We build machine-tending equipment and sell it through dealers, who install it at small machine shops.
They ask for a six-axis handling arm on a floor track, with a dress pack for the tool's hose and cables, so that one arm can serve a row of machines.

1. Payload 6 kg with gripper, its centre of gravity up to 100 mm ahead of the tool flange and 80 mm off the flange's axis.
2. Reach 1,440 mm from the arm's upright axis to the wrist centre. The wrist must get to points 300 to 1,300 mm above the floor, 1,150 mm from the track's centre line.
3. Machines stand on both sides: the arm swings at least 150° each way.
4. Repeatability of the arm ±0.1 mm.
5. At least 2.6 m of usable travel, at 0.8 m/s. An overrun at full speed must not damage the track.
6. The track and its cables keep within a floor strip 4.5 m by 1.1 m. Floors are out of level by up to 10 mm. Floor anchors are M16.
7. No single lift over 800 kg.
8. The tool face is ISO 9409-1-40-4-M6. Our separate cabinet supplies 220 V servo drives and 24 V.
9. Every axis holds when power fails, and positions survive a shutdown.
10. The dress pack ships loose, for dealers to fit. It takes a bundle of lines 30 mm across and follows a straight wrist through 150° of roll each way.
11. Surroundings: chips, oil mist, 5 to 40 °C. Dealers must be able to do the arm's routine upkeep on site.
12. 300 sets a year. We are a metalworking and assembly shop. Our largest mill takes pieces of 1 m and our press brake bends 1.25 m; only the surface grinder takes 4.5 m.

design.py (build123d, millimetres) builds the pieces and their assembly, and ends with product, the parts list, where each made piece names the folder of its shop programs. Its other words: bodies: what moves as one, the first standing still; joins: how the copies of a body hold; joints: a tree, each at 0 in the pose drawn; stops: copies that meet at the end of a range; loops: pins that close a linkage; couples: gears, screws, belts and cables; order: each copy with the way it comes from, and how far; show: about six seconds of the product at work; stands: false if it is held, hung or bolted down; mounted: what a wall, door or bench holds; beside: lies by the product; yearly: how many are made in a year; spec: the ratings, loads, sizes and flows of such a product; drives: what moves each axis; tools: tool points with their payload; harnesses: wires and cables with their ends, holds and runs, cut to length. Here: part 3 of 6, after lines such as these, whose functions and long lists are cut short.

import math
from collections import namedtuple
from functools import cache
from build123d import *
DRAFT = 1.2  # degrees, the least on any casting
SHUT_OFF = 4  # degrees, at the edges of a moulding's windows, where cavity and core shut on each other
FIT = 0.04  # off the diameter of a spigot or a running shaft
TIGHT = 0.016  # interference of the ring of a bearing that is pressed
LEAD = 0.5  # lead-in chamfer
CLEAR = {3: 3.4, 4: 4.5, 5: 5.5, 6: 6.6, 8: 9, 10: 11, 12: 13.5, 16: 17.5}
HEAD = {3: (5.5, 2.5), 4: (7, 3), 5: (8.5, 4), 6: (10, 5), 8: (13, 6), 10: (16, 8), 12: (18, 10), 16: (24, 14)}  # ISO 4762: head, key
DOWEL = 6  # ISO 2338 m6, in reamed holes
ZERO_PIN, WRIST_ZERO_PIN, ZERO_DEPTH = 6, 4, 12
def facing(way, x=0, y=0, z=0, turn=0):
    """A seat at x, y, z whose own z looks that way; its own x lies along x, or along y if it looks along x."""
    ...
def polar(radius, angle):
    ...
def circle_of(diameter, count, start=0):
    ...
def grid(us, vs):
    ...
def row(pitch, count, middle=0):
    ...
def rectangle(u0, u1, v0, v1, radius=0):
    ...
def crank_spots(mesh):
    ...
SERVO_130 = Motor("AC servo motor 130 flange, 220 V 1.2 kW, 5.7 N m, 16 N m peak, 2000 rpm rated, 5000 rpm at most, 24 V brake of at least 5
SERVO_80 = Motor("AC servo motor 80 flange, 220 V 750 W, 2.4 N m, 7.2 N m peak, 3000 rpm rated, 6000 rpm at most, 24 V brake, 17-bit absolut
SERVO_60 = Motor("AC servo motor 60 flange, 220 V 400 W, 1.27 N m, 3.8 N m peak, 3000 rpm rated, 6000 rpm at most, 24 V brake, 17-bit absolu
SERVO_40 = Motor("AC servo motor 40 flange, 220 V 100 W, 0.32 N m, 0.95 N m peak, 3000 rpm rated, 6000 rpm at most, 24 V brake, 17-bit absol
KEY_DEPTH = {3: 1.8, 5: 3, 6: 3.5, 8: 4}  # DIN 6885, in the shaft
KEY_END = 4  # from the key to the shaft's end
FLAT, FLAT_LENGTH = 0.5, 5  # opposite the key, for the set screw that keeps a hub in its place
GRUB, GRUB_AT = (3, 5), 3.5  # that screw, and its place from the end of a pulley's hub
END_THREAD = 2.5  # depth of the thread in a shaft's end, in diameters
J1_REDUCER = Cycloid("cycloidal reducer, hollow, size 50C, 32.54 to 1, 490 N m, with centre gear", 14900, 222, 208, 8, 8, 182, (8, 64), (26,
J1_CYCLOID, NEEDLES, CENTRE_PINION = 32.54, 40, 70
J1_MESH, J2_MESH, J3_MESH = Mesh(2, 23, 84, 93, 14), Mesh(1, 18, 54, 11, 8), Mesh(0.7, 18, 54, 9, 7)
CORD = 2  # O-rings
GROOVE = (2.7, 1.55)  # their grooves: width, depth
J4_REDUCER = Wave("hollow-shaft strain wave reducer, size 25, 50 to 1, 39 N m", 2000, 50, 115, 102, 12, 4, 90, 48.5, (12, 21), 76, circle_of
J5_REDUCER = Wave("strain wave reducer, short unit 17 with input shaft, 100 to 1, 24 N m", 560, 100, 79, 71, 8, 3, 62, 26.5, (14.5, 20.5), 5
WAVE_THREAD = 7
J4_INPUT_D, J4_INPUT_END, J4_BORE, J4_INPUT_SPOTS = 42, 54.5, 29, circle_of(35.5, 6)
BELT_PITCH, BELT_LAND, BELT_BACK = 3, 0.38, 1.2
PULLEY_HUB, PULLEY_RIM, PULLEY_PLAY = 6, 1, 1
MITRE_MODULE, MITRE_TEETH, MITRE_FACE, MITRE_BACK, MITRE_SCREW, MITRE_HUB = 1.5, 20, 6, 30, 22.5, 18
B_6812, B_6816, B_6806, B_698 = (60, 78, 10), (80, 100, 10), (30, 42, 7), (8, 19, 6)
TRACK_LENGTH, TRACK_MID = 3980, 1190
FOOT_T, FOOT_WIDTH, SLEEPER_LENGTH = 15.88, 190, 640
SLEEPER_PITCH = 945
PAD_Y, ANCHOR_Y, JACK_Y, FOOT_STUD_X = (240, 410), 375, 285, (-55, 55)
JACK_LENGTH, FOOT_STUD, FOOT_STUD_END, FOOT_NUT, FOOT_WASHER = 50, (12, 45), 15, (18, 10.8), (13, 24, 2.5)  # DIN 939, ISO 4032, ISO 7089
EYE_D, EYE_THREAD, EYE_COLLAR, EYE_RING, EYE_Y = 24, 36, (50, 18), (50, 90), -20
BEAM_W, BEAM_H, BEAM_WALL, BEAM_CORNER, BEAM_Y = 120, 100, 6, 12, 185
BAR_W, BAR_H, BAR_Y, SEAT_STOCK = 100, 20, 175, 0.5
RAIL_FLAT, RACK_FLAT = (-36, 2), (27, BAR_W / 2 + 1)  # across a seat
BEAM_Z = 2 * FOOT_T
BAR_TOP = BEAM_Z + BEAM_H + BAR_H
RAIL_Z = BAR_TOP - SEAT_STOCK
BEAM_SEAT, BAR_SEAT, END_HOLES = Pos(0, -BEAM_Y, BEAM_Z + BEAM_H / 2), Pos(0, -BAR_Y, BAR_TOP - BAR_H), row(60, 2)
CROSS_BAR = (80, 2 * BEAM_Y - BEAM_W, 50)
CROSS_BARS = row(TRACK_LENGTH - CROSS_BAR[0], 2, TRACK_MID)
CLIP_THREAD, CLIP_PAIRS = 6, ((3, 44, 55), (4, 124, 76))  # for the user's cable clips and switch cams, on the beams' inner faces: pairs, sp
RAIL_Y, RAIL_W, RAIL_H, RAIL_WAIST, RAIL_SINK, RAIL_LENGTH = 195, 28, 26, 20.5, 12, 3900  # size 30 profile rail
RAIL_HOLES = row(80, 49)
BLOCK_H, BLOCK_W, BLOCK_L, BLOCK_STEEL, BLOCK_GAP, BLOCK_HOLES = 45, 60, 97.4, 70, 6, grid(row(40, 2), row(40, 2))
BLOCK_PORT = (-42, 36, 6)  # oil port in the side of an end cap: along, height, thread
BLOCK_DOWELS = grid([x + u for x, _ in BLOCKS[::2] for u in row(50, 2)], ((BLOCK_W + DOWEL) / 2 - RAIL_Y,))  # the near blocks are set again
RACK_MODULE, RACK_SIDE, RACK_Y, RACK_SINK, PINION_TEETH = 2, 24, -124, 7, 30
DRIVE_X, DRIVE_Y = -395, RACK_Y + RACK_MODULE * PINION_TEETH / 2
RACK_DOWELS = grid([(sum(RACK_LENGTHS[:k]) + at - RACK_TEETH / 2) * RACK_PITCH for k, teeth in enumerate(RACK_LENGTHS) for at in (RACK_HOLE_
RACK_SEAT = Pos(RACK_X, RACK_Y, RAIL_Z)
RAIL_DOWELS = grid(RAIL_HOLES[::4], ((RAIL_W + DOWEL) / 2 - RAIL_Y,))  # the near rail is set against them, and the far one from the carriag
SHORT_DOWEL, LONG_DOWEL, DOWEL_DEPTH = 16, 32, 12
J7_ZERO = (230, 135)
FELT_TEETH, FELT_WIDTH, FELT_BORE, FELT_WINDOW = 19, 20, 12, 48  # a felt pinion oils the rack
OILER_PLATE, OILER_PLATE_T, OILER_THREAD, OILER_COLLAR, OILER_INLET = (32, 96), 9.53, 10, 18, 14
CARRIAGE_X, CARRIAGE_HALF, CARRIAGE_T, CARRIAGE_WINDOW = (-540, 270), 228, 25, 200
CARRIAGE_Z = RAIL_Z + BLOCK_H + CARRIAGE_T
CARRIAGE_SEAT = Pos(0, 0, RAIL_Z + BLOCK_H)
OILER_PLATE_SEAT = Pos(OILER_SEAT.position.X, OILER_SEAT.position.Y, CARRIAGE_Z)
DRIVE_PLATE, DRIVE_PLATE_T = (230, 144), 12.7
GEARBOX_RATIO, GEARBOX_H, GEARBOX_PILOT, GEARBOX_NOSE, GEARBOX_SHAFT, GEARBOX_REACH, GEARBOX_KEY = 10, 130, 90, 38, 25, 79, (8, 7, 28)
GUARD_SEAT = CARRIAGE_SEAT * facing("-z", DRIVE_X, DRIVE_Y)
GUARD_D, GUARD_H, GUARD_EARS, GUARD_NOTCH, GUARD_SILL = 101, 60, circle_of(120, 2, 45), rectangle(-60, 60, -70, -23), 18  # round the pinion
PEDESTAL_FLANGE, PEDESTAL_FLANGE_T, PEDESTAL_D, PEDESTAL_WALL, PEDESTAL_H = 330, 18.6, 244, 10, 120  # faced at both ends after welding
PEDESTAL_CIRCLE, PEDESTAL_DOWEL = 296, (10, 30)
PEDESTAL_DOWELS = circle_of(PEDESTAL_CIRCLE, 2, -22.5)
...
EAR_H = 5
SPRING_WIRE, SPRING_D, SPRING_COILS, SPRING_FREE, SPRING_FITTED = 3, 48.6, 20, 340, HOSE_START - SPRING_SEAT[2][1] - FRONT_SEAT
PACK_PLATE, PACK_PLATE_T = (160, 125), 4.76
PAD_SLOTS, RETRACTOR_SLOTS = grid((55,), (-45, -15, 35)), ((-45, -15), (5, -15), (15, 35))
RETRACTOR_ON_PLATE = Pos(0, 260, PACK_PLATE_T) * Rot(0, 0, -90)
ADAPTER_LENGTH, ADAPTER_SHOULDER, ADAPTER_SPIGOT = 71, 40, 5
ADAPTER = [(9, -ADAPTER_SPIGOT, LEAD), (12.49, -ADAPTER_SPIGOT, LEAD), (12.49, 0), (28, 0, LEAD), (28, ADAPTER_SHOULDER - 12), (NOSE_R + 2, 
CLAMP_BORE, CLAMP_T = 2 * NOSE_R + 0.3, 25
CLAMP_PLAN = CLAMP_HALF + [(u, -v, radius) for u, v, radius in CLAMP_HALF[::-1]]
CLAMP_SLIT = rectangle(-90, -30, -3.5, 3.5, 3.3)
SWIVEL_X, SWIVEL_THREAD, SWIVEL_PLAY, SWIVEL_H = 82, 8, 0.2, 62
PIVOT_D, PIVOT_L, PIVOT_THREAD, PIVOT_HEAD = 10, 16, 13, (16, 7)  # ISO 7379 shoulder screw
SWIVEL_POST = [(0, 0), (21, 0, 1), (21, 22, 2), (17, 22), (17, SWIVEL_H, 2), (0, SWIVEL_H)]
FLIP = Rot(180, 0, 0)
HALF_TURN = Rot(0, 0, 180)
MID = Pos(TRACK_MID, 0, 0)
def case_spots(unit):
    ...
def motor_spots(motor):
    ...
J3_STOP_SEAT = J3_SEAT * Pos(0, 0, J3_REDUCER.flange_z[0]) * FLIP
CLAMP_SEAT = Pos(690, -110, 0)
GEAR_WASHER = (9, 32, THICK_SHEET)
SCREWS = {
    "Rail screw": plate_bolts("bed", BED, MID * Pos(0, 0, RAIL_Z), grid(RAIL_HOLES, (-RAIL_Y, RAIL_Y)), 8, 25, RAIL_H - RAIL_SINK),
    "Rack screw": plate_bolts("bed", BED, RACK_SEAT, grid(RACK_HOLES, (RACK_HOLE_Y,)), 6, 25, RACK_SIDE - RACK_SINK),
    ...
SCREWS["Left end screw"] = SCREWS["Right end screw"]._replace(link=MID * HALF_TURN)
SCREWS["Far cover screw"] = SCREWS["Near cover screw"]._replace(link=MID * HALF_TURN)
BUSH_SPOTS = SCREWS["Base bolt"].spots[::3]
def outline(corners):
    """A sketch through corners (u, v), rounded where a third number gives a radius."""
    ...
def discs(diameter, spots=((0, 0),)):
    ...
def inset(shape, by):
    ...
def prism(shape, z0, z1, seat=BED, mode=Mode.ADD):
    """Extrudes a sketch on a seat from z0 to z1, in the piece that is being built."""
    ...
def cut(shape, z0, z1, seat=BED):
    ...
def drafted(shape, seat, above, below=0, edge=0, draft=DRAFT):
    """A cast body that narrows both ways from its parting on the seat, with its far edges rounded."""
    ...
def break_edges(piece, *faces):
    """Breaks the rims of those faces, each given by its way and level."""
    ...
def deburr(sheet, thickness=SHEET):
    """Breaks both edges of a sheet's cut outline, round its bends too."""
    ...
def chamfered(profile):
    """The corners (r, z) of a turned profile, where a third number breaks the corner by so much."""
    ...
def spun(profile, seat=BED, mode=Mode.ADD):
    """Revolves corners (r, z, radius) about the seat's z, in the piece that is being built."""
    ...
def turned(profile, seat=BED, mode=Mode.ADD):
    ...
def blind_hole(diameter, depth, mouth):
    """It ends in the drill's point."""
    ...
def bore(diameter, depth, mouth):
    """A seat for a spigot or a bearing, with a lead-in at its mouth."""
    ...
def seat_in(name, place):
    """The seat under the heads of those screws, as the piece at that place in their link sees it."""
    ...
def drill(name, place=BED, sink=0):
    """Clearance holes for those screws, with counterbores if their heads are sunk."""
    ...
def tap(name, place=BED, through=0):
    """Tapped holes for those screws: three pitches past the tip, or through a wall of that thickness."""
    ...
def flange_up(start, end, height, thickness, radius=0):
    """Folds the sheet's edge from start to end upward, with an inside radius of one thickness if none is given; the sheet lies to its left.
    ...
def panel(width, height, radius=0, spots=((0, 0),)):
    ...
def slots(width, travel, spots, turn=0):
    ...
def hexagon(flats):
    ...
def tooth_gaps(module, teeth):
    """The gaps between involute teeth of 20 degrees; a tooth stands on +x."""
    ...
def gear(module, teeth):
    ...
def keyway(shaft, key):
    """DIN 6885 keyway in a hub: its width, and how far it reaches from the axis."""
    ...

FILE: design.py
# ================================================================ the arm's turned, milled and sheet pieces
def make_cable_tube():
    with BuildPart() as tube:
        turned(J1_TUBE)
        drill("Tube screw", Pos(0, 0, DECK_UNDER))
    return tube.part


def make_tube_liner():
    with BuildPart() as liner:
        turned(TUBE_LINER)
    return liner.part


def stop_pad(size):
    with BuildPart() as pad:
        prism(panel(*size[:2], PAD_CORNER), 0, size[2])
    return pad.part


def make_small_stop_pad():
    return stop_pad(SMALL_PAD)


def make_large_stop_pad():
    return stop_pad(LARGE_PAD)


def wheel_blank(module, teeth, shaft, start, hub, face, end):
    """A gear with a through bore, along its shaft: the hub from start, the teeth from face to end."""
    tip = module * (teeth + 2) / 2
    return [(shaft / 2, start, LEAD), (hub / 2, start, LEAD), (hub / 2, face), (tip, face, LEAD), (tip, end, LEAD), (shaft / 2, end, LEAD)]


def stem_blank(motor, mesh, apart):
    """An input gear along its motor's shaft: a sleeve with a relieved blind bore, a stem, and the teeth at the far side of the reducer."""
    shaft, sleeve, stem, tip = motor.shaft / 2, motor.shaft / 2 + 7, mesh.module * (mesh.pinion + 2) / 2, apart - mesh.start + 2
    return [(shaft, motor.shoulder + 3, LEAD), (sleeve, motor.shoulder + 3, LEAD), (sleeve, motor.reach + 5, 1), (stem, motor.reach + 5, 1), (stem, tip, LEAD), (CLEAR[motor.end_screw] / 2, tip), (CLEAR[motor.end_screw] / 2, motor.reach), (shaft, motor.reach)]


J1_GEAR = wheel_blank(J1_MESH.module, J1_MESH.pinion, SERVO_130.shaft, SERVO_130.shoulder, 38, 30, SERVO_130.reach + 1)
PINION = wheel_blank(RACK_MODULE, PINION_TEETH, GEARBOX_SHAFT, GEARBOX_NOSE + 2, 44, 58, GEARBOX_REACH + 1)
J2_GEAR = stem_blank(SERVO_130, J2_MESH, J2_MOTOR_Y - J2_FACE_Y)
J3_GEAR = stem_blank(SERVO_80, J3_MESH, J3_MOTOR_Y - J3_FACE_Y)
STEM_TEETH, HOB_ROOM = 14, 12  # length of the teeth, and of the neck that the hob runs out in
CHIP_ROOM = (3.5, 3.15)  # the groove that the broach runs out in: depth, width


def keyed_gear(blank, module, teeth, face, shaft, key, blind=0):
    end = max(corner[1] for corner in blank)
    width, reach = keyway(shaft, key)
    with BuildPart() as wheel:
        turned(blank)
        cut(tooth_gaps(module, teeth), face, end)
        cut(outline(rectangle(0, reach, -width / 2, width / 2)), 0, blind or end)
        if blind:
            cut(discs(shaft + 2 * CHIP_ROOM[0]), blind - CHIP_ROOM[1], blind)
            spun(rectangle(module * (teeth - 3) / 2, shaft, face - HOB_ROOM, face), mode=Mode.SUBTRACT)
    return wheel.part


def make_j1_input_gear():
    return keyed_gear(J1_GEAR, J1_MESH.module, J1_MESH.pinion, J1_GEAR[3][1], SERVO_130.shaft, SERVO_130.key)


def make_j2_input_gear():
    return keyed_gear(J2_GEAR, J2_MESH.module, J2_MESH.pinion, J2_GEAR[4][1] - STEM_TEETH, SERVO_130.shaft, SERVO_130.key, SERVO_130.reach)


def make_j3_input_gear():
    return keyed_gear(J3_GEAR, J3_MESH.module, J3_MESH.pinion, J3_GEAR[4][1] - STEM_TEETH, SERVO_80.shaft, SERVO_80.key, SERVO_80.reach)


def make_track_pinion():
    return keyed_gear(PINION, RACK_MODULE, PINION_TEETH, PINION[3][1], GEARBOX_SHAFT, GEARBOX_KEY)


def make_gear_washer():
    return make_washer(*GEAR_WASHER)


def make_j1_stop():
    thickness, foot, low, nose, high = J1_STOP
    with BuildPart() as stop:
        prism(panel(thickness, foot - FIT, 2), 0, low)
        prism(panel(thickness, nose, 2), low, high)
        drill("J1 stop screw", J1_STOP_SEAT)
    return stop.part


def j3_stop_outline():
    with BuildSketch() as sketch:
        Circle(J3_STOP_R[1])
        Circle(J3_STOP_R[0], mode=Mode.SUBTRACT)
        add(outline([(0, 0), polar(120, -J3_STOP_HALF), polar(120, J3_STOP_HALF)]), mode=Mode.INTERSECT)
        fillet(sketch.vertices(), 1)
    return sketch.sketch


def make_j3_stop():
    with BuildPart() as stop:
        prism(j3_stop_outline(), 0, J3_STOP_H)
        drill("J3 stop screw", J3_STOP_SEAT, sink=J3_STOP_SINK)
    return stop.part


def make_j4_shaft():
    with BuildPart() as shaft:
        turned(J4_SHAFT)
        drill("J4 output screw", facing("+x"))
        tap("Neck disc screw", facing("+x"))
    return shaft.part


def make_j4_sleeve():
    with BuildPart() as sleeve:
        turned(J4_SLEEVE)
    return sleeve.part


def make_neck_disc():
    with BuildPart() as disc:
        turned(NECK_DISC)
        drill("Neck disc screw", facing("+x"))
        tap("Neck screw", facing("+x"), through=NECK_X - ELBOW_FRONT)
        cut(panel(*J4_STOP_FLAT), 0, 5, facing("+x").inverse() * J4_STOP_SEAT)
        tap("J4 stop screw", facing("+x"))
        cut(discs(DOWEL, (J4_ZERO, NECK_DOWEL)), ELBOW_FRONT, NECK_X)
    return disc.part


def make_j4_stop():
    with BuildPart() as stop:
        prism(panel(*J4_STOP[:2], 2), 0, J4_STOP[2])
        cut(outline(J4_STOP_RELIEF), 0, J4_STOP_STEP)
        drill("J4 stop screw", J4_STOP_SEAT)
    return stop.part


def make_bearing_cap():
    with BuildPart() as cap:
        turned(BEARING_CAP)
        drill("Bearing cap screw", facing("-y", FORE_LENGTH))
        cut(discs(3, CAP_JACKS), CHEEK_SEAT, FORE_SIDE)
    return cap.part


def make_trunnion():
    with BuildPart() as trunnion:
        turned(TRUNNION)
        drill("Trunnion screw", SIDE)
    return trunnion.part


def small_key_seat(motor, reach):
    return HALF_TURN * key_seat(motor.shaft, motor.key, reach)


def hub_seat(motor, flat, reach):
    """On a shaft like that motor's: the seat of a key, and opposite it the flat for a set screw."""
    cut(outline(rectangle(motor.shaft / 2 - FLAT, motor.shaft, -motor.shaft, motor.shaft)), flat - FLAT_LENGTH / 2, flat + FLAT_LENGTH / 2)
    add(small_key_seat(motor, reach) * make_key(motor.key), mode=Mode.SUBTRACT)


def hub_bore(motor, screw, length):
    """The bore, keyway and set screw's thread of a hub on such a shaft."""
    width, reach = keyway(motor.shaft, motor.key)
    cut(discs(motor.shaft), 0, length)
    cut(outline(rectangle(-reach, 0, -width / 2, width / 2)), 0, length)
    cut(discs(GRUB[0]), -GRUB[1], 2, grub_seat(motor.shaft, screw))


def make_mitre_spindle():
    with BuildPart() as spindle:
        turned(SPINDLE)
        for flat, reach in SPINDLE_HUBS:
            hub_seat(SERVO_40, flat, reach)
    return spindle.part


def make_nose_cap():
    with BuildPart() as cap:
        turned(NOSE_CAP)
        cut(discs(2 * NOSE_R) - outline(NOSE_LUG), NOSE_END, FLANGE_X)
        drill("J6 case screw", facing("+x"))
        cut(discs(WRIST_ZERO_PIN), 0, 10, J6_ZERO)
    return cap.part


def make_tool_flange():
    diameter, depth, spot = TOOL_DOWEL
    with BuildPart() as flange:
        turned(TOOL_FLANGE)
        cut(discs(6, TOOL_HOLES), J6_FACE_X, FLANGE_X)
        cut(discs(diameter, [spot]), FLANGE_X - depth, FLANGE_X)
        drill("Flange screw", facing("+x"), sink=5)
        blind_hole(WRIST_ZERO_PIN, J6_ZERO_DEPTH, J6_ZERO)
    return flange.part


def make_closing_plate():
    with BuildPart() as plate:
        prism(discs(CLOSING_D - 2), 0, SHEET)
        drill("Closing screw", facing("-z", z=CLOSING_Z))
    return plate.part


def make_connector_panel():
    with BuildPart() as plate:
        prism(panel(*PANEL_SIZE, 6), 0, PANEL_T)
        for size, spot in zip(INLET_CUTS, INLETS):
            cut(panel(*size, 2, [spot]), 0, PANEL_T)
        drill("Panel screw", PANEL_SEAT)
        drill("Standoff screw", PANEL_SEAT)
        tap("Inlet screw", PANEL_SEAT)
    return plate.part


def make_battery_hatch():
    with BuildPart() as plate:
        prism(panel(*HATCH_SIZE, 5), 0, SHEET)
        drill("Hatch screw", HATCH_SEAT * FLIP)
        drill("Cell post screw", HATCH_SEAT * FLIP)
    return plate.part


def make_cell_clamp():
    width, length, high = CELL_CLAMP
    with BuildPart() as channel:
        prism(panel(width, length, 2), 0, high)
        cut(panel(2 * width, CELL_ROOM), CELL_CLAMP_T, high)
        drill("Cell clamp screw", CELL_CLAMP_SEAT)
    return channel.part


def make_encoder_board():
    with BuildPart() as board:
        prism(panel(*BOARD_SIZE), 0, BOARD_T)
        cut(discs(BOARD_HOLE, BOARD_HOLES), 0, BOARD_T)
    return board.part


def tie_bracket(longer=0):
    with BuildPart() as bracket:
        prism(outline(rectangle(-TIE_W / 2, TIE_W / 2, 0, TIE_FOOT)), 0, SHEET)
        flange_up((-TIE_W / 2, 0), (TIE_W / 2, 0), TIE_LEG + longer, SHEET)
        cut(discs(CLEAR[4], TIE_HOLES), 0, SHEET)
        cut(slots(3, 5, [(0, TIE_AT + longer - 12)]), 0, 2 * SHEET, SIDE)
    return bracket.part


def make_tie_bracket():
    return tie_bracket()


def make_base_tie_bracket():
    return tie_bracket(BASE_TIE_DROP)


def make_harness_bracket():
    with BuildPart() as bracket:
        prism(outline(BRACKET_PLAN), 0, THICK_SHEET)
        for start, end, height in BRACKET_TABS:
            flange_up(start, end, height, THICK_SHEET)
        cut(slots(4, 6, [(0, BRACKET_TIE_Z - TURRET_TOP)], 90), 30, 45, SIDE)
        drill("Bracket screw", BRACKET_SEAT)
        for name in CLINCHED:
            cut(discs(CLINCH_SHANK[0], SCREWS[name].spots), -SCREWS[name].grip - THICK_SHEET, -SCREWS[name].grip, seat_in(name, BRACKET_SEAT))
    return bracket.part


def motor_plate(size, holes, motor):
    with BuildPart() as plate:
        prism(panel(*size, 4), 0, THICK_SHEET)
        cut(discs(motor.pilot + 0.3), 0, THICK_SHEET)
        cut(discs(CLEAR[motor.screw], motor_spots(motor)), 0, THICK_SHEET)
        cut(slots(CLEAR[4], SLOT, holes), 0, THICK_SHEET)
    return plate.part


def make_j4_motor_plate():
    return motor_plate(J4_PLATE, J4_PLATE_HOLES, SERVO_60)

def make_wrist_motor_plate():
    return motor_plate(WRIST_PLATE, WRIST_PLATE_HOLES, SERVO_40)


# ================================================================ track
def make_foot_pad():
    with BuildPart() as pad:
        prism(outline(rectangle(-FOOT_WIDTH / 2, FOOT_WIDTH / 2, *PAD_Y, 6)), 0, FOOT_T)
        cut(discs(FOOT_STUD[0], grid(FOOT_STUD_X, (JACK_Y,))), 0, FOOT_T)
        cut(discs(CLEAR[16], [(0, ANCHOR_Y)]), 0, FOOT_T)  # M16 floor anchor
    return pad.part


def make_sleeper():
    with BuildPart() as sleeper:
        prism(panel(FOOT_WIDTH, SLEEPER_LENGTH, 6), 0, FOOT_T)
        break_edges(sleeper, ("+z", FOOT_T), ("-z", 0))
        cut(discs(CLEAR[FOOT_STUD[0]], grid(FOOT_STUD_X, (-JACK_Y, JACK_Y))), 0, FOOT_T)
        cut(discs(16, grid((0,), (-JACK_Y, JACK_Y))), 0, FOOT_T)  # jack screws
        tap("Pan screw", MID * Pos(0, 0, FOOT_T), through=FOOT_T)
    return sleeper.part


def make_beam():
    with BuildPart() as beam:
        prism(panel(BEAM_W, BEAM_H, BEAM_CORNER), -TRACK_LENGTH / 2, TRACK_LENGTH / 2, facing("+x"))
        cut(panel(BEAM_W - 2 * BEAM_WALL, BEAM_H - 2 * BEAM_WALL, BEAM_CORNER - BEAM_WALL), -TRACK_LENGTH / 2, TRACK_LENGTH / 2, facing("+x"))
        for name in ("Near cover screw", "Bed earth screw"):
            tap(name, BEAM_SEAT, through=BEAM_WALL)
        for pairs, spread, z in CLIP_PAIRS:
            spots = grid([x + u for x in row(SLEEPER_PITCH, pairs) for u in row(spread, 2)], (0,))
            cut(discs(CLIP_THREAD, spots), -BEAM_WALL, 0, facing("+y", 0, BEAM_W / 2, z - BEAM_SEAT.position.Z))
    return beam.part


def make_cross_bar():
    width, length, high = CROSS_BAR
    with BuildPart() as bar:
        prism(panel(width, length), -high, 0)
        cut(discs(EYE_D, [(0, EYE_Y)]), -high, 0)
        end_threads(width, -BAR_H / 2)
        tap("Switch screw", Pos(CROSS_BARS[0], 0, BAR_TOP))
    return bar.part


def end_threads(length, z):
    """Tapped holes for the end plates."""
    for way, x in (("+x", length / 2), ("-x", -length / 2)):
        cut(discs(8, grid(END_HOLES, (0,))), -19, 0, facing(way, x, 0, z))


def rail_seat(with_rack):
    place = MID * BAR_SEAT if with_rack else MID * HALF_TURN * BAR_SEAT
    with BuildPart() as bar:
        prism(panel(TRACK_LENGTH, BAR_W), 0, BAR_H)
        for flat in (RAIL_FLAT, RACK_FLAT)[: 1 + with_rack]:
            cut(outline(rectangle(-TRACK_LENGTH / 2, TRACK_LENGTH / 2, *flat)), BAR_H - SEAT_STOCK, BAR_H)
        cut(discs(8, grid(RAIL_HOLES, (BAR_Y - RAIL_Y,))), BAR_H - 15, BAR_H)
        end_threads(TRACK_LENGTH, BAR_H / 2)
        if with_rack:
            tap("Rack screw", place)
            for spot in RAIL_DOWELS:
                blind_hole(DOWEL, DOWEL_DEPTH + 1, BAR_SEAT.inverse() * Pos(*spot, RAIL_Z))
            for spot in RACK_DOWELS:
                blind_hole(DOWEL, DOWEL_DEPTH + 1, place.inverse() * RACK_SEAT * Pos(*spot))
        else:
            blind_hole(ZERO_PIN, ZERO_DEPTH, place.inverse() * Pos(*J7_ZERO, BAR_TOP))
    return bar.part


def make_rail_seat():
    return rail_seat(False)


def make_rack_seat():
    return rail_seat(True)


def make_floor_pan():
    with BuildPart() as pan:
        prism(panel(TRACK_LENGTH - 10, PAN_WIDTH, 4), 0, SHEET)
        deburr(pan)
        drill("Pan screw", MID * Pos(0, 0, BEAM_Z))
    return pan.part


def make_end_plate():
    with BuildPart() as plate:
        prism(outline(rectangle(-BED_HALF - SHEET, BED_HALF + SHEET, BEAM_Z, BED_TOP, 5)), 0, END_PLATE_T)
        break_edges(plate, ("+z", END_PLATE_T), ("-z", 0))
        cut(discs(BUFFER_STUD[0], grid((-RAIL_Y, RAIL_Y), (BUFFER_Z,))), 0, END_PLATE_T)
        cut(discs(SWITCH_LEAD_HOLE, grid((-SWITCH_LEAD_Y, SWITCH_LEAD_Y), (SWITCH_LEAD_Z,))), 0, END_PLATE_T)
        drill("Right end screw", facing("+x", TRACK_LENGTH / 2))
    return plate.part


def make_rail_cover():
    """Drawn upside down, from its outer face."""
    half, edge = TRACK_LENGTH / 8 - 0.5, BED_HALF - SHEET
    with BuildPart() as cover:
        prism(outline(rectangle(-half, half, COVER_EDGE, edge)), 0, SHEET)
        flange_up((half, edge), (-half, edge), COVER_SKIRT, SHEET)
        deburr(cover)
        cut(discs(CLEAR[5], grid(COVER_HOLES, (BED_TOP - COVER_SCREW_Z,))), -BED_HALF - SHEET, -BED_HALF, SIDE)
    return cover.part


def make_tray_arm():
    with BuildPart() as arm:
        prism(panel(*TRAY_ARM[:2], spots=[(0, -BED_HALF - CHAIN_Y - TRAY_ARM[1] / 2)]), -TRAY_ARM[2], 0)
        tap("Tray screw", TRAY_SEAT, through=TRAY_ARM[2])
    return arm.part


def make_chain_tray():
    x0, x1, y = -TRAY_LENGTH, -0.5, TRAY_WIDTH / 2 - SHEET
    with BuildPart() as tray:
        prism(outline(rectangle(x0, x1, -y, y)), 0, SHEET)
        flange_up((x0, -y), (x1, -y), TRAY_LIP, SHEET)
        flange_up((x1, y), (x0, y), TRAY_LIP, SHEET)
        deburr(tray)
        drill("Tray screw", TRAY_SEAT)
        drill("Fixed end screw", TRAY_SEAT)
    return tray.part


def make_carriage():
    with BuildPart() as plate:
        prism(outline(rectangle(*CARRIAGE_X, -CARRIAGE_HALF, CARRIAGE_HALF, 12)), 0, CARRIAGE_T)
        break_edges(plate, ("+z", CARRIAGE_T), ("-z", 0))
        cut(discs(CARRIAGE_WINDOW), 0, CARRIAGE_T)
        cut(discs(GEARBOX_PILOT + 8, [(DRIVE_X, DRIVE_Y)]), 0, CARRIAGE_T)
        cut(slots(26, 70, [OIL_WINDOW]), 0, CARRIAGE_T)
        drill("Block screw", CARRIAGE_SEAT, sink=CARRIAGE_T)
        for name in ("Drive plate screw", "Pedestal screw", "Striker screw", "Tow screw", "Stand screw", "Carriage earth screw"):
            tap(name, CARRIAGE_SEAT, through=CARRIAGE_T)
        for name in ("Guard screw", "Oiler screw", "Inspection screw"):
            tap(name, CARRIAGE_SEAT)
        cut(panel(*INSPECTION_WINDOW, 12), -CARRIAGE_T, 0, CARRIAGE_SEAT.inverse() * INSPECTION_SEAT)
        cut(discs(FELT_WINDOW), -CARRIAGE_T, 0, CARRIAGE_SEAT.inverse() * OILER_PLATE_SEAT)
        for diameter, spots in ((DOWEL, BLOCK_DOWELS), (PEDESTAL_DOWEL[0], PEDESTAL_DOWELS), (ZERO_PIN, [J7_ZERO])):
            cut(discs(diameter, spots), 0, CARRIAGE_T)
    return plate.part


def make_oiler_plate():
    with BuildPart() as plate:
        prism(panel(*OILER_PLATE, 4), 0, OILER_PLATE_T)
        cut(discs(OILER_THREAD), 0, OILER_PLATE_T)
        drill("Oiler screw", OILER_PLATE_SEAT)
    return plate.part


def make_inspection_cover():
    with BuildPart() as cover:
        prism(panel(*INSPECTION_COVER, 12), 0, SHEET)
        drill("Inspection screw", INSPECTION_SEAT)
    return cover.part


def make_drive_plate():
    place = Pos(DRIVE_X, DRIVE_Y, CARRIAGE_Z)
    with BuildPart() as plate:
        prism(panel(*DRIVE_PLATE, 8), 0, DRIVE_PLATE_T)
        bore(GEARBOX_PILOT, DRIVE_PLATE_T, Pos(0, 0, DRIVE_PLATE_T))
        cut(slots(CLEAR[10], SLOT, SCREWS["Drive plate screw"].spots, 90), 0, DRIVE_PLATE_T)  # to set the pinion's backlash
        tap("Gearbox screw", place)
    return plate.part


def guard_body(wall=0):
    return drafted(discs(GUARD_D - 2 * wall), BED, GUARD_H - wall, edge=6 - wall)


def guard_notch():
    return drafted(outline(GUARD_NOTCH), facing("-z", z=GUARD_H + 1), GUARD_H + 1 - GUARD_SILL, draft=SHUT_OFF)


def make_pinion_guard():
    with BuildPart() as guard:
        add(guard_body())
        add(drafted(slots(22, math.dist(*GUARD_EARS), [(0, 0)], 45), BED, EAR_H))
        add(guard_body(SHELL_WALL), mode=Mode.SUBTRACT)
        add(guard_notch(), mode=Mode.SUBTRACT)
        drill("Guard screw", GUARD_SEAT)
    return guard.part


def make_pedestal_flange():
    with BuildPart() as flange:
        prism(discs(PEDESTAL_FLANGE), 0, PEDESTAL_FLANGE_T)
        cut(discs(PLATE_BORE), 0, PEDESTAL_FLANGE_T)
        drill("Pedestal screw", Pos(0, 0, CARRIAGE_Z))
        cut(discs(PEDESTAL_DOWEL[0], PEDESTAL_DOWELS), 0, PEDESTAL_FLANGE_T)
    return flange.part


def make_pedestal_tube():
    with BuildPart() as tube:
        prism(discs(PEDESTAL_D), 0, PEDESTAL_H)
        cut(discs(PEDESTAL_D - 2 * PEDESTAL_WALL), 0, PEDESTAL_H)
    return tube.part


def make_mounting_plate():
    with BuildPart() as plate:
        prism(panel(PLATE_SIDE, PLATE_SIDE, 6), 0, PLATE_T)
        break_edges(plate, ("+z", PLATE_T), ("-z", 0))
        cut(discs(PLATE_BORE), 0, PLATE_T)
        tap("Deck tie screw", Pos(0, 0, -PLATE_T))
        tap("Base bolt", Pos(0, 0, -PLATE_T))
        cut(discs(BUSH_D, BUSH_SPOTS), PLATE_T - BUSH_DEPTH, PLATE_T)
    return plate.part


def make_locating_bush():
    with BuildPart() as bush:
        turned(LOCATING_BUSH)
    return bush.part


def make_striker():
    length, side = STRIKER
    with BuildPart() as bar:
        prism(outline(rectangle(STRIKER_OUT - length, STRIKER_OUT, -side / 2, side / 2)), -STRIKER_STEP, side - STRIKER_STEP)
        cut(outline(rectangle(-length, 0, -side, side)), -STRIKER_STEP, 0)
        drill("Striker screw", Pos(CARRIAGE_X[1], STRIKER_Y, CARRIAGE_Z))
    return bar.part


def make_tow_block():
    with BuildPart() as block:
        prism(panel(*TOW_BLOCK), 0, TOW_Z - TOW_T - CARRIAGE_Z)
        drill("Tow screw", Pos(TOW_X, TOW_Y, CARRIAGE_Z))
    return block.part


def make_tow_plate():
    place = Pos(0, 0, TOW_Z - TOW_T)
    with BuildPart() as plate:
        prism(outline(TOW_PLATE), 0, TOW_T)
        break_edges(plate, ("+z", TOW_T), ("-z", 0))
        drill("Tow screw", place)
        drill("Moving end screw", place)
        cut(discs(CLEAR[6], grid(row(16, 2, TOW_X), (TOW_TIE_Y,))), 0, TOW_T)  # for the earth lead's tie
    return plate.part


def make_pump_stand():
    half, (x, y) = STAND_W / 2, STAND_FOOT
    with BuildPart() as stand:
        prism(outline([(x, y, 4), (half, y, 4), (half, 0), (x, 0)]), 0, STAND_T)
        flange_up((half, 0), (x, 0), STAND_H, STAND_T, STAND_BEND)
        for corners in (rectangle(-half, x, 45, STAND_H), STAND_WING):
            prism(outline(corners), -STAND_BEND - STAND_T, -STAND_BEND, SIDE)
        deburr(stand, STAND_T)
        cut(slots(12, 30, [(30, 55)], 90), -STAND_BEND - STAND_T, -STAND_BEND, SIDE)  # for the oil feed
        drill("Stand screw", STAND_SEAT)
        drill("Pump screw", STAND_SEAT)
        tap("Manifold screw", STAND_SEAT)
    return stand.part


# ================================================================ dress pack
def loop_plan():
    radius = (LOOP_Y[1] - LOOP_Y[0]) / 2 - 1
    return outline([(LOOP_X[0] - 40, LOOP_Y[0], 30), (LOOP_X[1], LOOP_Y[0], radius), (LOOP_X[1], LOOP_Y[1], radius), (LOOP_X[0] - 40, LOOP_Y[1], 30)])


def make_retractor_base():
    with BuildPart() as plate:
        prism(inset(loop_plan(), 1), 0, RETRACTOR_T)
        split(bisect_by=Plane.YZ.offset(LOOP_X[0]))
        prism(outline(RETRACTOR_NECK), 0, RETRACTOR_T)
        prism(discs(22, SCREWS["Retractor screw"].spots), 0, RETRACTOR_T)
        cut(discs(8, RETRACTOR_SLOTS), PACK_PLATE_T, PACK_PLATE_T + RETRACTOR_T, RETRACTOR_ON_PLATE.inverse())
        tap("Retractor screw")
    return plate.part


def arch(radius):
    """A tunnel round the hose, with drafted sides."""
    foot = radius + (HOSE_Z - RETRACTOR_T) * math.tan(math.radians(DRAFT))
    with BuildSketch() as sketch:
        with BuildLine():
            Polyline((-radius, HOSE_Z), (-foot, RETRACTOR_T), (foot, RETRACTOR_T), (radius, HOSE_Z))
            ThreePointArc((radius, HOSE_Z), (0, HOSE_Z + radius), (-radius, HOSE_Z))
        make_face()
    return sketch.sketch


def doorway(radius):
    """An opening round the hose, whose sides spread toward the floor."""
    u, v = polar(radius, SHUT_OFF)
    foot = u + (HOSE_Z + v - RETRACTOR_T) * math.tan(math.radians(SHUT_OFF))
    with BuildSketch() as sketch:
        with BuildLine():
            Polyline((-u, HOSE_Z + v), (-foot, RETRACTOR_T), (foot, RETRACTOR_T), (u, HOSE_Z + v))
            ThreePointArc((u, HOSE_Z + v), (0, HOSE_Z + radius), (-u, HOSE_Z + v))
        make_face()
    return sketch.sketch


def round_end_wall(face):
    """Rounds a shell's room all round that end, but for the floor."""
    fillet(face.edges().sort_by(Axis.Z)[1:], SHELL_CORNER)


def channel_body(wall=0):
    """The tunnel over the spring, with its spine, two bands and a cuff; with a wall, the room in it."""
    corner = SHELL_CORNER if wall else SHELL_WALL
    with BuildPart() as body:
        prism(arch(CHANNEL_R + 2 - wall), 0, LOOP_X[1], facing("+x"))
        add(drafted(outline(rectangle(CHANNEL_CUFF + wall, LOOP_X[1], -50, 50)), PACK_FLOOR, 80), mode=Mode.INTERSECT)
        prism(arch(CHANNEL_R - wall), 0, LOOP_X[1], facing("+x"))
        add(drafted(outline(rectangle(CHANNEL_FRONT + wall, CHANNEL_LENGTH - wall, -50, 50)), PACK_FLOOR, 80), mode=Mode.INTERSECT)
        if wall:
            for end in (0, -1):
                round_end_wall(body.faces().sort_by(Axis.X)[end])
        add(drafted(outline(rectangle(CHANNEL_BANDS[0], CHANNEL_LENGTH - 6 - wall, SPINE_Y[0] + wall, SPINE_Y[1] - wall, 6 - wall)), Pos(0, 0, HOSE_Z), CHANNEL_R + 3 - wall, edge=corner))
        for x in CHANNEL_BANDS:
            add(drafted(panel(36 - 2 * wall, 2 * (CHANNEL_R + 3 - wall), 6 - wall, [(x, 0)]), PACK_FLOOR, HOSE_Z + 3 - wall, edge=corner))
            add(drafted(panel(42 - 2 * wall, 24 - 2 * wall, 6 - wall, [(x, 17)]), Pos(0, 0, HOSE_Z), CHANNEL_R + 6 - wall, edge=corner))
        if wall:
            prism(doorway(OUTLET_NECK / 2 + 0.1), CHANNEL_FRONT - 6, CHANNEL_FRONT + 6, facing("+x"))
            prism(doorway(HOSE_D / 2 + 1), CHANNEL_LENGTH - 6, CHANNEL_LENGTH + 6, facing("+x"))
            add(drafted(outline(rectangle(CHANNEL_FRONT - 4, CHANNEL_LENGTH + 4, -50, 50)), PACK_FLOOR, 80, draft=SHUT_OFF), mode=Mode.INTERSECT)
    return body.part


def latch(seat):
    """A tongue between two cheeks."""
    add(drafted(panel(14, 2.2), PACK_FLOOR * seat, 24))
    add(drafted(panel(2.2, 7, 0, grid(row(14, 2), (0,))), PACK_FLOOR * seat, 30))


def make_spring_channel():
    with BuildPart() as channel:
        add(channel_body())
        add(drafted(panel(22, 18, 4, CHANNEL_EARS), PACK_FLOOR, EAR_H))
        for seat in CHANNEL_LATCHES:
            latch(seat)
        add(channel_body(SHELL_WALL), mode=Mode.SUBTRACT)
        drill("Retractor screw")
    return channel.part


def make_outlet_collar():
    with BuildPart() as collar:
        turned(OUTLET)
        for diameter, start, width in OUTLET_GROOVES:
            spun(rectangle(diameter / 2, 2 * OUTLET_R, start, start + width), mode=Mode.SUBTRACT)
    return collar.part


def loop_body(wall=0):
    """The dome over the cables' loop; with a wall, the room in it."""
    with BuildPart() as body:
        add(drafted(inset(loop_plan(), wall) if wall else loop_plan(), PACK_FLOOR, LOOP_H - wall, edge=24 - wall))
        if wall:
            add(drafted(outline(rectangle(LOOP_X[0] + LOOP_END_WALL, LOOP_X[1] + 10, -150, 150)), PACK_FLOOR, 80), mode=Mode.INTERSECT)
            round_end_wall(body.faces().sort_by(Axis.X)[0])
            prism(arch(HOSE_D / 2 + 1), LOOP_X[0], LOOP_X[0] + 6, facing("+x"))
        spine = rectangle(LOOP_X[0] + (wall if wall else -10), SPINE_END - wall, SPINE_Y[0] + wall, SPINE_Y[1] - wall, 6 - wall)
        add(drafted(outline(spine), Pos(0, 0, HOSE_Z), CHANNEL_R + 3 - wall, edge=SHELL_CORNER if wall else SHELL_WALL))
        split(bisect_by=Plane.YZ.offset(LOOP_X[0]))
    return body.part


def loop_cleft():
    return drafted(slots(31, 50, [(LOOP_X[0], -INLET_Y / 2)]), facing("-z", z=2 * HOSE_Z), HOSE_Z - 16, draft=SHUT_OFF)


def make_loop_cover():
    with BuildPart() as cover:
        add(loop_body())
        add(drafted(discs(20, LOOP_EARS), PACK_FLOOR, EAR_H))
        for seat in LOOP_LATCHES:
            latch(seat)
        add(loop_body(SHELL_WALL), mode=Mode.SUBTRACT)
        cut(discs(INLET_HOLE, [(INLET_Y, HOSE_Z)]), LOOP_X[0], LOOP_X[0] + 6, facing("+x"))
        add(loop_cleft(), mode=Mode.SUBTRACT)
        drill("Retractor screw")
    return cover.part


def make_pack_plate():
    with BuildPart() as plate:
        prism(panel(*PACK_PLATE, 10), 0, PACK_PLATE_T)
        cut(slots(CLEAR[8], 10, PAD_SLOTS + RETRACTOR_SLOTS), 0, PACK_PLATE_T)
    return plate.part


def make_flange_adapter():
    diameter, depth, spot = TOOL_DOWEL
    with BuildPart() as adapter:
        turned(ADAPTER)
        cut(discs(CLEAR[6], TOOL_HOLES), 0, ADAPTER_LENGTH)
        blind_hole(diameter, depth + 2, facing("-z", *spot))
        blind_hole(diameter, depth, Pos(*spot, ADAPTER_LENGTH))
    return adapter.part


def make_flange_clamp():
    """A slit collar for the flange adapter, with the bearing of the swivel post."""
    with BuildPart() as clamp:
        prism(outline(CLAMP_PLAN), 0, CLAMP_T)
        bore(CLAMP_BORE, CLAMP_T, Pos(0, 0, CLAMP_T))
        cut(outline(CLAMP_SLIT), 0, CLAMP_T)
        drill("Clamp screw", CLAMP_SEAT)
        tap("Clamp screw", CLAMP_SEAT, through=20)
        cut(discs(PIVOT_D, [(SWIVEL_X, 0)]), 0, CLAMP_T)
        cut(discs(PIVOT_HEAD[0] + 1, [(SWIVEL_X, 0)]), 0, CLAMP_T - PIVOT_L + SWIVEL_PLAY)
    return clamp.part


def make_swivel_post():
    """It turns on the pivot screw in its foot. A hose holder is screwed to its top."""
    with BuildPart() as post:
        turned(SWIVEL_POST)
        for face in (FLIP, Pos(0, 0, SWIVEL_H)):
            cut(discs(SWIVEL_THREAD), -PIVOT_THREAD - 4, 0, face)
    return post.part


def make_return_spring():
    with BuildPart() as spring:
        spun(rectangle(SPRING_D / 2 - SPRING_WIRE, SPRING_D / 2, 0, SPRING_FITTED))
    return spring.part


# ================================================================ bought pieces, modelled to their outer sizes
@cache
def make_screw(d, length):
    head, key = HEAD[d]
    with BuildPart() as screw:
        turned([(0, -length), (d / 2, -length), (d / 2, 0), (head / 2, 0), (head / 2, d, d / 10), (0, d)])
        cut(hexagon(key), d / 2, d)
    return screw.part


@cache
def make_set_screw(d, length):
    with BuildPart() as screw:
        prism(discs(d), -length, 0)
        cut(hexagon(d / 2), -length / 2, 0)
    return screw.part


def make_washer(inside, outside, thickness):
    with BuildPart() as washer:
        spun(rectangle(inside / 2, outside / 2, 0, thickness))
    return washer.part


def make_foot_stud():
    d, length = FOOT_STUD
    with BuildPart() as stud:
        turned([(0, -FOOT_STUD_END), (d / 2, -FOOT_STUD_END, LEAD), (d / 2, length, LEAD), (0, length)])
    return stud.part


def make_foot_nut():
    flats, high = FOOT_NUT
    with BuildPart() as nut:
        prism(hexagon(flats), 0, high)
        spun([(0, 0), (flats / 2 - 0.5, 0), (flats / 2 + 3, 2), (flats / 2 + 3, high - 2), (flats / 2 - 0.5, high), (0, high)], mode=Mode.INTERSECT)
        cut(discs(FOOT_STUD[0]), 0, high)
    return nut.part


@cache
def make_dowel(d, length):
    with BuildPart() as pin:
        turned([(0, 0), (d / 2, 0, d / 10), (d / 2, length, d / 10), (0, length)])
    return pin.part


def make_clinch_nut():
    with BuildPart() as nut:
        prism(discs(CLINCH_BODY[0]), 0, CLINCH_BODY[1])
        prism(discs(CLINCH_SHANK[0]), -CLINCH_SHANK[1], 0)
        cut(discs(5), -CLINCH_SHANK[1], CLINCH_BODY[1])
    return nut.part


def key_seat(shaft, key, reach):
    return facing("+x", shaft / 2 - KEY_DEPTH[key[0]], 0, reach - KEY_END - key[2] / 2, 90)


@cache
def make_key(key):
    with BuildPart() as bar:
        prism(slots(key[0], key[2] - key[0], [(0, 0)]), 0, key[1])
    return bar.part


@cache
def make_o_ring(inside):
    with BuildPart() as ring:
        Torus((inside + CORD) / 2, CORD / 2)
    return ring.part


def o_ring_groove(inside, face):
    middle = (inside + CORD) / 2
    spun(rectangle(middle - GROOVE[0] / 2, middle + GROOVE[0] / 2, -GROOVE[1], 0), face, Mode.SUBTRACT)


@cache
def make_bearing_ring(size, outer):
    """The outer ring with its shields, or the inner one with its row of balls."""
    inside, outside, width = size[0] / 2, size[1] / 2, size[2]
    land, crown, gap = inside + 0.3 * (outside - inside), inside + 0.7 * (outside - inside), FIT / 2 * outer
    edge = outside if outer else inside
    with BuildPart() as ring:
        spun([(edge, 0), (land + gap, 0), (land + gap, width / 4 - gap), (crown + gap, width / 4 - gap), (crown + gap, 3 * width / 4 + gap), (land + gap, 3 * width / 4 + gap), (land + gap, width), (edge, width)])
        for z in (0, width - 0.4) * outer:
            cut(discs(2 * crown + 0.6), z, z + 0.4)
    return ring.part


def make_lip_seal(size):
    inside, outside, width = size[0] / 2, size[1] / 2, size[2]
    wall = min(2, (outside - inside) / 4)
    with BuildPart() as seal:
        spun([(outside, 0), (outside, width), (inside + wall, width), (inside - 0.15, 2.5), (inside - 0.15, 2), (inside + 1.25 * wall, 1), (inside + 1.75 * wall, width - 2), (outside - wall, width - 2), (outside - wall, 0)])
    return seal.part


def rotor_profile(motor, gap=0):
    """The shaft inside the motor, with its magnets, brake disc and encoder disc; with a gap, the room for them."""
    journal, drum, body = motor.shaft / 2 + 1.5 + gap * FIT, 0.27 * motor.side + gap, motor.body
    corners = [(0, 0), (journal, 0)]
    for start, end in ((0.16 * body, 0.72 * body), (0.85 * body, 0.89 * body), (body + 5, body + 7)):
        corners += [(journal, gap - start), (drum, gap - start), (drum, -end - gap), (journal, -end - gap)]
    return corners + [(journal, -body - 9 - gap * FIT), (0, -body - 9 - gap * FIT)]


@cache
def make_motor_case(motor):
    half, corner = motor.side / 2, motor_spots(motor)[0][0] - HEAD[motor.screw][0] / 2 - 1
    sealed = bool(motor.end_screw)
    with BuildPart() as case:
        prism(panel(motor.side, motor.side, motor.side / 12), -motor.body, 0)
        if sealed:
            cut(panel(2 * (half - corner), 2 * (half - corner), 4, grid((-half, half), (-half, half))), -motor.body, -motor.flange)
            ribs = [spot for at in (5 - corner, corner - 5) for side in (-half, half) for spot in ((at, side), (side, at))]
            cut(panel(3, 3, spots=ribs), -motor.body + 6, -motor.flange - 4)
            cut(panel(motor.side + 2, motor.side + 2) - panel(motor.side - 1, motor.side - 1), 4 - motor.body, 5 - motor.body)  # the seam of the end shield
        if motor is SERVO_130:
            fins = [spot for at in row(7, 9) for spot in ((at, -half), (at, half), (-half, at))]
            cut(panel(2, 2, spots=fins), -motor.body + 6, -motor.flange - 4)
        if motor is SERVO_80:
            prism(outline(chamfered(rectangle(3 - half, half - 3, 3 - half, half - 3, 18))), -motor.length, -motor.body)
        else:
            turned([(0, -motor.length), (0.39 * motor.side, -motor.length, motor.side / 30), (0.39 * motor.side, -motor.body), (0, -motor.body)])
        turned([(0, 0), ((motor.pilot - FIT) / 2, 0), ((motor.pilot - FIT) / 2, motor.spigot, LEAD), (0, motor.spigot)])
        for mouth, way, width in motor.sockets:
            shape = discs(width) if sealed else panel(14, width) if way == "+z" else panel(width, 16)
            prism(shape, -20 if sealed else -14, 0, facing(way, *mouth))
            cut(inset(shape, 1), -2 if sealed else -6, 0, facing(way, *mouth))
        spun(rotor_profile(motor, 0.5), mode=Mode.SUBTRACT)
        cut(discs(motor.shaft + 3 + FIT), 0, motor.spigot)
        cut(discs(CLEAR[motor.screw] if sealed else motor.screw, motor_spots(motor)), -motor.flange, 0)
    return case.part

@cache
def make_motor_rotor(motor):
    with BuildPart() as rotor:
        spun(rotor_profile(motor))
        prism(discs(motor.shaft + 3), 0, motor.shoulder)
        turned([(0, 0), ((motor.shaft - FIT / 2) / 2, 0), ((motor.shaft - FIT / 2) / 2, motor.reach, LEAD), (0, motor.reach)])
        if motor.end_screw:
            add(key_seat(motor.shaft, motor.key, motor.reach) * make_key(motor.key), mode=Mode.SUBTRACT)
            cut(discs(motor.end_screw), motor.reach - END_THREAD * motor.end_screw, motor.reach)
        else:
            hub_seat(motor, motor.shoulder + GRUB_AT, motor.reach)
    return rotor.part


def make_angled_plug(size):
    socket, barrel, rise, reach = size
    with BuildPart() as plug:
        turned([(socket / 2, -8), (barrel / 2 + 2, -8, 1), (barrel / 2 + 2, 14, 1), (barrel / 2 - 2, 14), (barrel / 2 - 2, 22), (barrel / 2, 22), (barrel / 2, rise - 24), (barrel / 2 - 3, rise - 22), (barrel / 2 - 3, rise), (0, rise), (0, 0), (socket / 2, 0)])
        turned([(0, -barrel / 2), (barrel / 2 - 1, -barrel / 2, 5), (barrel / 2 - 1, 20), (barrel / 2 - 4, 20), (barrel / 2 - 4, 26), (barrel / 2, 26, 1), (barrel / 2, reach, 4), (0, reach)], facing("+x", z=rise))
        cut(discs(3, circle_of(barrel + 5, 12)), -8, 14)  # the flutes of its coupling nut
    return plug.part


def carrier_profile(unit, gap=0):
    """The output carrier, held in the case by its two angular-contact bearings."""
    radius, (low, high) = (unit.output - FIT) / 2 + gap, unit.flange_z
    end = unit.body_z[1] + 10 if gap else unit.length
    return [(0, 0), (radius, 0, LEAD), (radius, low - 10 - gap), (radius + 5, low - 5 - gap), (radius + 5, high - 8 + gap), (radius, high - 3 + gap), (radius, end), (0, end)]


def make_cycloid_case(unit):
    body, (low, high) = (unit.body - FIT) / 2, unit.flange_z
    with BuildPart() as case:
        turned([(0, unit.body_z[0]), (body, unit.body_z[0], LEAD), (body, low), (unit.od / 2, low, LEAD), (unit.od / 2, high, LEAD), (body, high), (body, unit.body_z[1], LEAD), (0, unit.body_z[1])])
        turned(carrier_profile(unit, FIT), mode=Mode.SUBTRACT)
        cut(discs(CLEAR[unit.screw], case_spots(unit)), low, high)
        o_ring_groove(unit.body, Pos(0, 0, high))
    return case.part


def crank_profile(unit, mesh, gap=0):
    journal, z = unit.output / 20 + gap, mesh.start + mesh.width
    return [(0, z), (journal, z), (journal, z + 10 - gap), (journal + 3, z + 10 - gap), (journal + 3, unit.length - 10 + gap), (journal, unit.length - 10 + gap), (journal, unit.length - 3 + gap), (0, unit.length - 3 + gap)]


def make_cycloid_carrier(unit, mesh=None):
    with BuildPart() as carrier:
        turned(carrier_profile(unit))
        cut(discs(unit.bore), 0, unit.length)
        cut(discs(unit.bolt, unit.spots), 0, 2 * unit.bolt)
        o_ring_groove(unit.output - 8, FLIP)
        if mesh:
            cut(discs(mesh.module * (mesh.wheel + 2) + 1, crank_spots(mesh)), 0, mesh.start + mesh.width + 1)
            for spot in crank_spots(mesh):
                spun(crank_profile(unit, mesh, FIT), Pos(*spot), Mode.SUBTRACT)
        else:
            cut(discs(CENTRE_PINION + 2 * FIT), unit.length - 12, unit.length)
    return carrier.part


def make_crank(unit, mesh):
    with BuildPart() as crank:
        prism(gear(mesh.module, mesh.wheel), mesh.start, mesh.start + mesh.width)
        spun(crank_profile(unit, mesh))
    return crank.part


def make_centre_gear():
    with BuildPart() as wheel:
        prism(gear(J1_MESH.module, J1_MESH.wheel), J1_MESH.start, J1_MESH.start + J1_MESH.width)
        prism(discs(CENTRE_PINION), J1_REDUCER.length - 12 + FIT, J1_MESH.start)
        prism(discs(B_6812[0] + 5), J1_MESH.start, J1_BEARING_Z - J1_FACE)
        prism(discs(B_6812[0] + TIGHT), J1_MESH.start, J1_BEARING_Z - J1_FACE + B_6812[2] - 1)
        cut(discs(TUBE_D + 2), 0, 150)
    return wheel.part


def wave_output_profile(unit, gap=0):
    radius, depth = (unit.output - FIT) / 2 + gap, 11 + gap
    return [(0, 0), (radius, 0), (radius, 6 - gap), (radius + 2.5, 8.5), (radius, depth), (0, depth)]


def wave_input_profile(unit, gap=0):
    """The input shaft inside the unit, with the wave generator."""
    journal, plug, end = unit.shaft / 2 + gap, 0.33 * unit.body + gap, unit.length - 4
    return [(0, 9 - gap), (journal, 9 - gap), (journal, end - 7 - gap), (plug, end - 7 - gap), (plug, end + gap), (journal, end + gap), (journal, unit.length + 0.5), (0, unit.length + 0.5)]


def make_wave_case(unit):
    body, (low, high) = (unit.body - FIT) / 2, unit.flange_z
    with BuildPart() as case:
        turned([(0, 5), (body, 5, LEAD), (body, low), (unit.od / 2, low), (unit.od / 2, high), (body, high), (body, unit.length, LEAD), (0, unit.length)])
        spun(wave_output_profile(unit, FIT), mode=Mode.SUBTRACT)
        spun(wave_input_profile(unit, FIT), mode=Mode.SUBTRACT)
        cut(discs(CLEAR[unit.screw], case_spots(unit)), low, high)
    return case.part


def make_wave_output(unit):
    with BuildPart() as output:
        spun(wave_output_profile(unit))
        spun(wave_input_profile(unit, FIT), mode=Mode.SUBTRACT)
        cut(discs(unit.bolt, unit.spots), 0, WAVE_THREAD)
        if unit is J4_REDUCER:
            prism(discs(40 - FIT), -1.5, 0)
            cut(discs(J4_BORE), -2, 12)
        else:
            cut(discs(20), 0, 2.5)
    return output.part


def make_wave_input(unit):
    with BuildPart() as shaft:
        spun(wave_input_profile(unit))
        if unit is J4_REDUCER:
            prism(discs(J4_INPUT_D - FIT), unit.length + 0.5, J4_INPUT_END)
            cut(discs(J4_BORE), 0, J4_INPUT_END)
            cut(discs(3, J4_INPUT_SPOTS), J4_INPUT_END - 5, J4_INPUT_END)
        elif unit is J5_REDUCER:
            prism(discs(SERVO_40.shaft - FIT / 2), unit.length, SPINDLE_END - J5_FACE_Y)
            hub_seat(SERVO_40, WRIST_PULLEY_Y + GRUB_AT - J5_FACE_Y, SPINDLE_END - J5_FACE_Y)
        else:
            prism(discs(unit.shaft), unit.length, J6_FACE_X - MITRE_BACK)
            prism(discs(SERVO_40.shaft - FIT / 2), unit.length, J6_FACE_X - SHAFT_TIP)
            hub_seat(SERVO_40, J6_FACE_X - MITRE_SCREW, J6_FACE_X - SHAFT_TIP)
    return shaft.part


def pulley_radius(teeth):
    return teeth * BELT_PITCH / (2 * math.pi) - BELT_LAND


def belt_middle(belt):
    return PULLEY_HUB + PULLEY_RIM + (belt.width + PULLEY_PLAY) / 2


def grub_seat(shaft, z):
    return facing("+x", shaft / 2 - FLAT + GRUB[1], 0, z)


@cache
def make_pulley(teeth, width, shaft):
    """From the hub's end along its shaft; on the hollow shaft of J4 it is screwed to the end face."""
    radius, top = pulley_radius(teeth), PULLEY_HUB + PULLEY_RIM + width + PULLEY_PLAY
    with BuildSketch() as toothed:
        Circle(radius)
        add(discs(2, circle_of(2 * radius - 0.5, teeth)), mode=Mode.SUBTRACT)
    with BuildPart() as pulley:
        prism(toothed.sketch, PULLEY_HUB + PULLEY_RIM, top)
        for z in (PULLEY_HUB, top):
            prism(discs(2 * radius + 4), z, z + PULLEY_RIM)
        if shaft == J4_INPUT_D:
            prism(discs(shaft + 8), PULLEY_HUB - 1, PULLEY_HUB)
            cut(discs(shaft), 0, top + PULLEY_RIM - J4_PULLEY_WEB)
            cut(discs(J4_BORE), 0, 30)
            cut(discs(CLEAR[3], J4_INPUT_SPOTS), 0, 30)
        else:
            spun([(0, 0), (shaft / 2 + 1.4, 0), (shaft / 2 + 1.4, 1), (shaft / 2 + 5, 1), (shaft / 2 + 5, PULLEY_HUB), (0, PULLEY_HUB)])
            hub_bore(SERVO_60 if shaft == SERVO_60.shaft else SERVO_40, GRUB_AT, 30)
    return pulley.part


def make_belt(belt):
    """Round the motor's pulley at the origin and the driven one on +x; the teeth in mesh are left out"""
    near, far = pulley_radius(belt.small), pulley_radius(belt.large)
    lean = 90 + math.degrees(math.asin((far - near) / belt.centres))
    with BuildSketch() as band:
        for back, mode in ((BELT_BACK, Mode.ADD), (0, Mode.SUBTRACT)):
            (a, b), (c, d) = polar(near + back, lean), polar(far + back, lean)
            with BuildLine():
                ThreePointArc((a, b), (-near - back, 0), (a, -b))
                Line((a, -b), (belt.centres + c, -d))
                ThreePointArc((belt.centres + c, -d), (belt.centres + far + back, 0), (belt.centres + c, d))
                Line((belt.centres + c, d), (a, b))
            make_face(mode=mode)
        along = row(BELT_PITCH, int((belt.centres - 24) / BELT_PITCH), belt.centres / 2)
        for side in (-1, 1):
            add(Rot(0, 0, side * (lean - 90)) * panel(1.7, 2.2, spots=grid(along, (side * near,))))
    with BuildPart() as loop:
        extrude(band.sketch, amount=belt.width / 2, both=True)
    return loop.part


def make_mitre_gear():
    """The cones' tip is the origin, the hub lies along z."""
    pitch, slope = MITRE_MODULE * MITRE_TEETH / 2, math.sqrt(0.5)
    inner, foot = 1 - MITRE_FACE * slope / pitch, 1.2 * MITRE_MODULE * slope
    flank = [(-1.4, 0.95), (-0.6, 0.87), (0, 0.72), (0.95, 0.3)]  # height and half width, in modules
    with BuildPart() as tooth:
        for share in (1, inner):
            with BuildSketch(Plane((pitch * share, 0, pitch * share), x_dir=(1, 0, -1), z_dir=(1, 0, 1))):
                size = MITRE_MODULE * share
                Polygon(*[(h * size, -w * size) for h, w in flank], *[(h * size, w * size) for h, w in flank[::-1]], align=None)
        loft(ruled=True)
    with BuildPart() as wheel:
        root = (1.02 * (pitch - foot), 1.02 * (pitch + foot))
        spun([(0, SHAFT_TIP), (root[0] * SHAFT_TIP / root[1], SHAFT_TIP), root, (root[0] - 2, root[1] + 2), (MITRE_HUB / 2, root[1] + 2), (MITRE_HUB / 2, MITRE_BACK - 2), (5.4, MITRE_BACK - 2), (5.4, MITRE_BACK), (0, MITRE_BACK)])
        with PolarLocations(0, MITRE_TEETH):
            add(tooth.part)
        hub_bore(SERVO_40, MITRE_SCREW, MITRE_BACK)
    return wheel.part


def make_inlet(k):
    """Heavy-duty bulkhead housing with its insert and two latches."""
    span, (width, length) = INLET_SPANS[k], INLET_CUTS[k]
    with BuildPart() as housing:
        prism(panel(43, span + 10, 4), 0, 4)
        prism(panel(43, span - 10, 5), 4, INLET_H)
        cut(panel(37, span - 16, 3), INLET_H - 2, INLET_H)
        prism(panel(width - 1, length - 1, 2), -INLET_BACK, 0)
        for side in (-1, 1):
            lever = outline([(side * (span / 2 + u), v, radius) for u, v, radius in ((-21, 12, 3), (-7, 12, 3), (10, 40, 2), (4, 44, 2), (-21, 26, 3))])
            for x in (-23, 21.5):
                prism(lever, x, x + 1.5, facing("+x"))
        cut(discs(CLEAR[4], INLET_HOLES[k]), 0, 4)
    return housing.part


def make_standoff(length):
    with BuildPart() as post:
        prism(hexagon(5.5), 0, length)
        cut(discs(3), 0, length)
    return post.part


def make_cell():
    with BuildPart() as cell:
        Cylinder(CELL_D / 2, CELL_L)
        fillet(cell.edges().filter_by(GeomType.CIRCLE), 1)
    return cell.part


def make_cell_pad():
    with BuildPart() as pad:
        prism(panel(*CELL_PAD[:2]), 0, CELL_PAD[2])
    return pad.part


def make_conduit_holder():
    with BuildPart() as holder:
        prism(panel(*HOLDER[:2], 3), 0, HOLDER[2])
        cut(discs(CONDUIT_D, grid((0,), HOLDER_BORES)), -HOLDER[0], HOLDER[0], facing("+x"))
        drill("Turret holder screw", TURRET_HOLDER, sink=12)
    return holder.part


def make_arm_conduit_holder():
    with BuildPart() as holder:
        prism(panel(*HOLDER[:2], 3), 0, ARM_HOLDER_H)
        cut(discs(CONDUIT_D, grid((0,), HOLDER_BORES)), -HOLDER[0], HOLDER[0], facing("+x", z=ARM_FLOOR - HOLDER_Y))
        tap("Arm holder screw", ARM_HOLDER, through=ARM_HOLDER_THREAD)
    return holder.part


def make_conduit_elbow():
    thread, _, length = FITTING_THREAD
    bend = FITTING_REACH - 2
    with BuildPart() as elbow:
        for diameter, mode in ((FITTING_D - 3, Mode.ADD), (thread - 5, Mode.SUBTRACT)):
            with BuildLine(Plane.XZ):
                FilletPolyline((0, 0), (0, FITTING_RISE), (FITTING_REACH, FITTING_RISE), radius=bend)
            sweep(discs(diameter), mode=mode)
        spun([(thread / 2 - 2.5, -length), (thread / 2, -length), (thread / 2, 0), (FITTING_D / 2 + 1, 0), (FITTING_D / 2 + 1, 12), (thread / 2 - 2.5, 12)])
        spun(rectangle(CONDUIT_D / 2, FITTING_D / 2, FITTING_REACH, FITTING_REACH + 14), facing("+x", z=FITTING_RISE))
    return elbow.part


def make_grommet():
    wall, neck, lip = ELBOW_COVER_WALL, GROMMET_HOLE / 2, GROMMET_HOLE / 2 + 2
    with BuildPart() as grommet:
        turned([(GROMMET_BORE / 2, -wall - 2), (neck + 0.8, -wall - 2, 1), (neck + 0.8, -wall), (neck, -wall), (neck, 0), (lip, 0), (lip, 2, 1), (GROMMET_BORE / 2, 2)])
    return grommet.part


def rail_section(play=0):
    wide, waist, high = RAIL_W / 2 + play, RAIL_WAIST / 2 + play, RAIL_H
    half = [(wide, -play), (wide, 0.45 * high), (waist, 0.58 * high), (waist, 0.68 * high), (wide, 0.8 * high), (wide, high + play)]
    return outline(half + [(-u, v) for u, v in half[::-1]])


def make_rail():
    with BuildPart() as rail:
        prism(rail_section(), -RAIL_LENGTH / 2, RAIL_LENGTH / 2, facing("+x"))
        drill("Rail screw", MID * Pos(0, RAIL_Y, RAIL_Z), sink=RAIL_SINK)
    return rail.part


def make_guide_block():
    with BuildPart() as block:
        prism(panel(BLOCK_STEEL, BLOCK_W), BLOCK_GAP, BLOCK_H)
        prism(panel(BLOCK_L, BLOCK_W - 2), BLOCK_GAP, BLOCK_H - 2)
        cut(rail_section(FIT), -BLOCK_L, BLOCK_L, facing("+x"))
        cut(discs(8, BLOCK_HOLES), BLOCK_H - 10, BLOCK_H)
        for side in (-1, 1):
            cut(discs(BLOCK_PORT[2]), -5, 0, block_port(side))
    return block.part


def block_port(side):
    """The port that takes no line stays closed by its skin."""
    return facing("+y" if side > 0 else "-y", BLOCK_PORT[0], side * (BLOCK_W / 2 - 1), BLOCK_PORT[1])
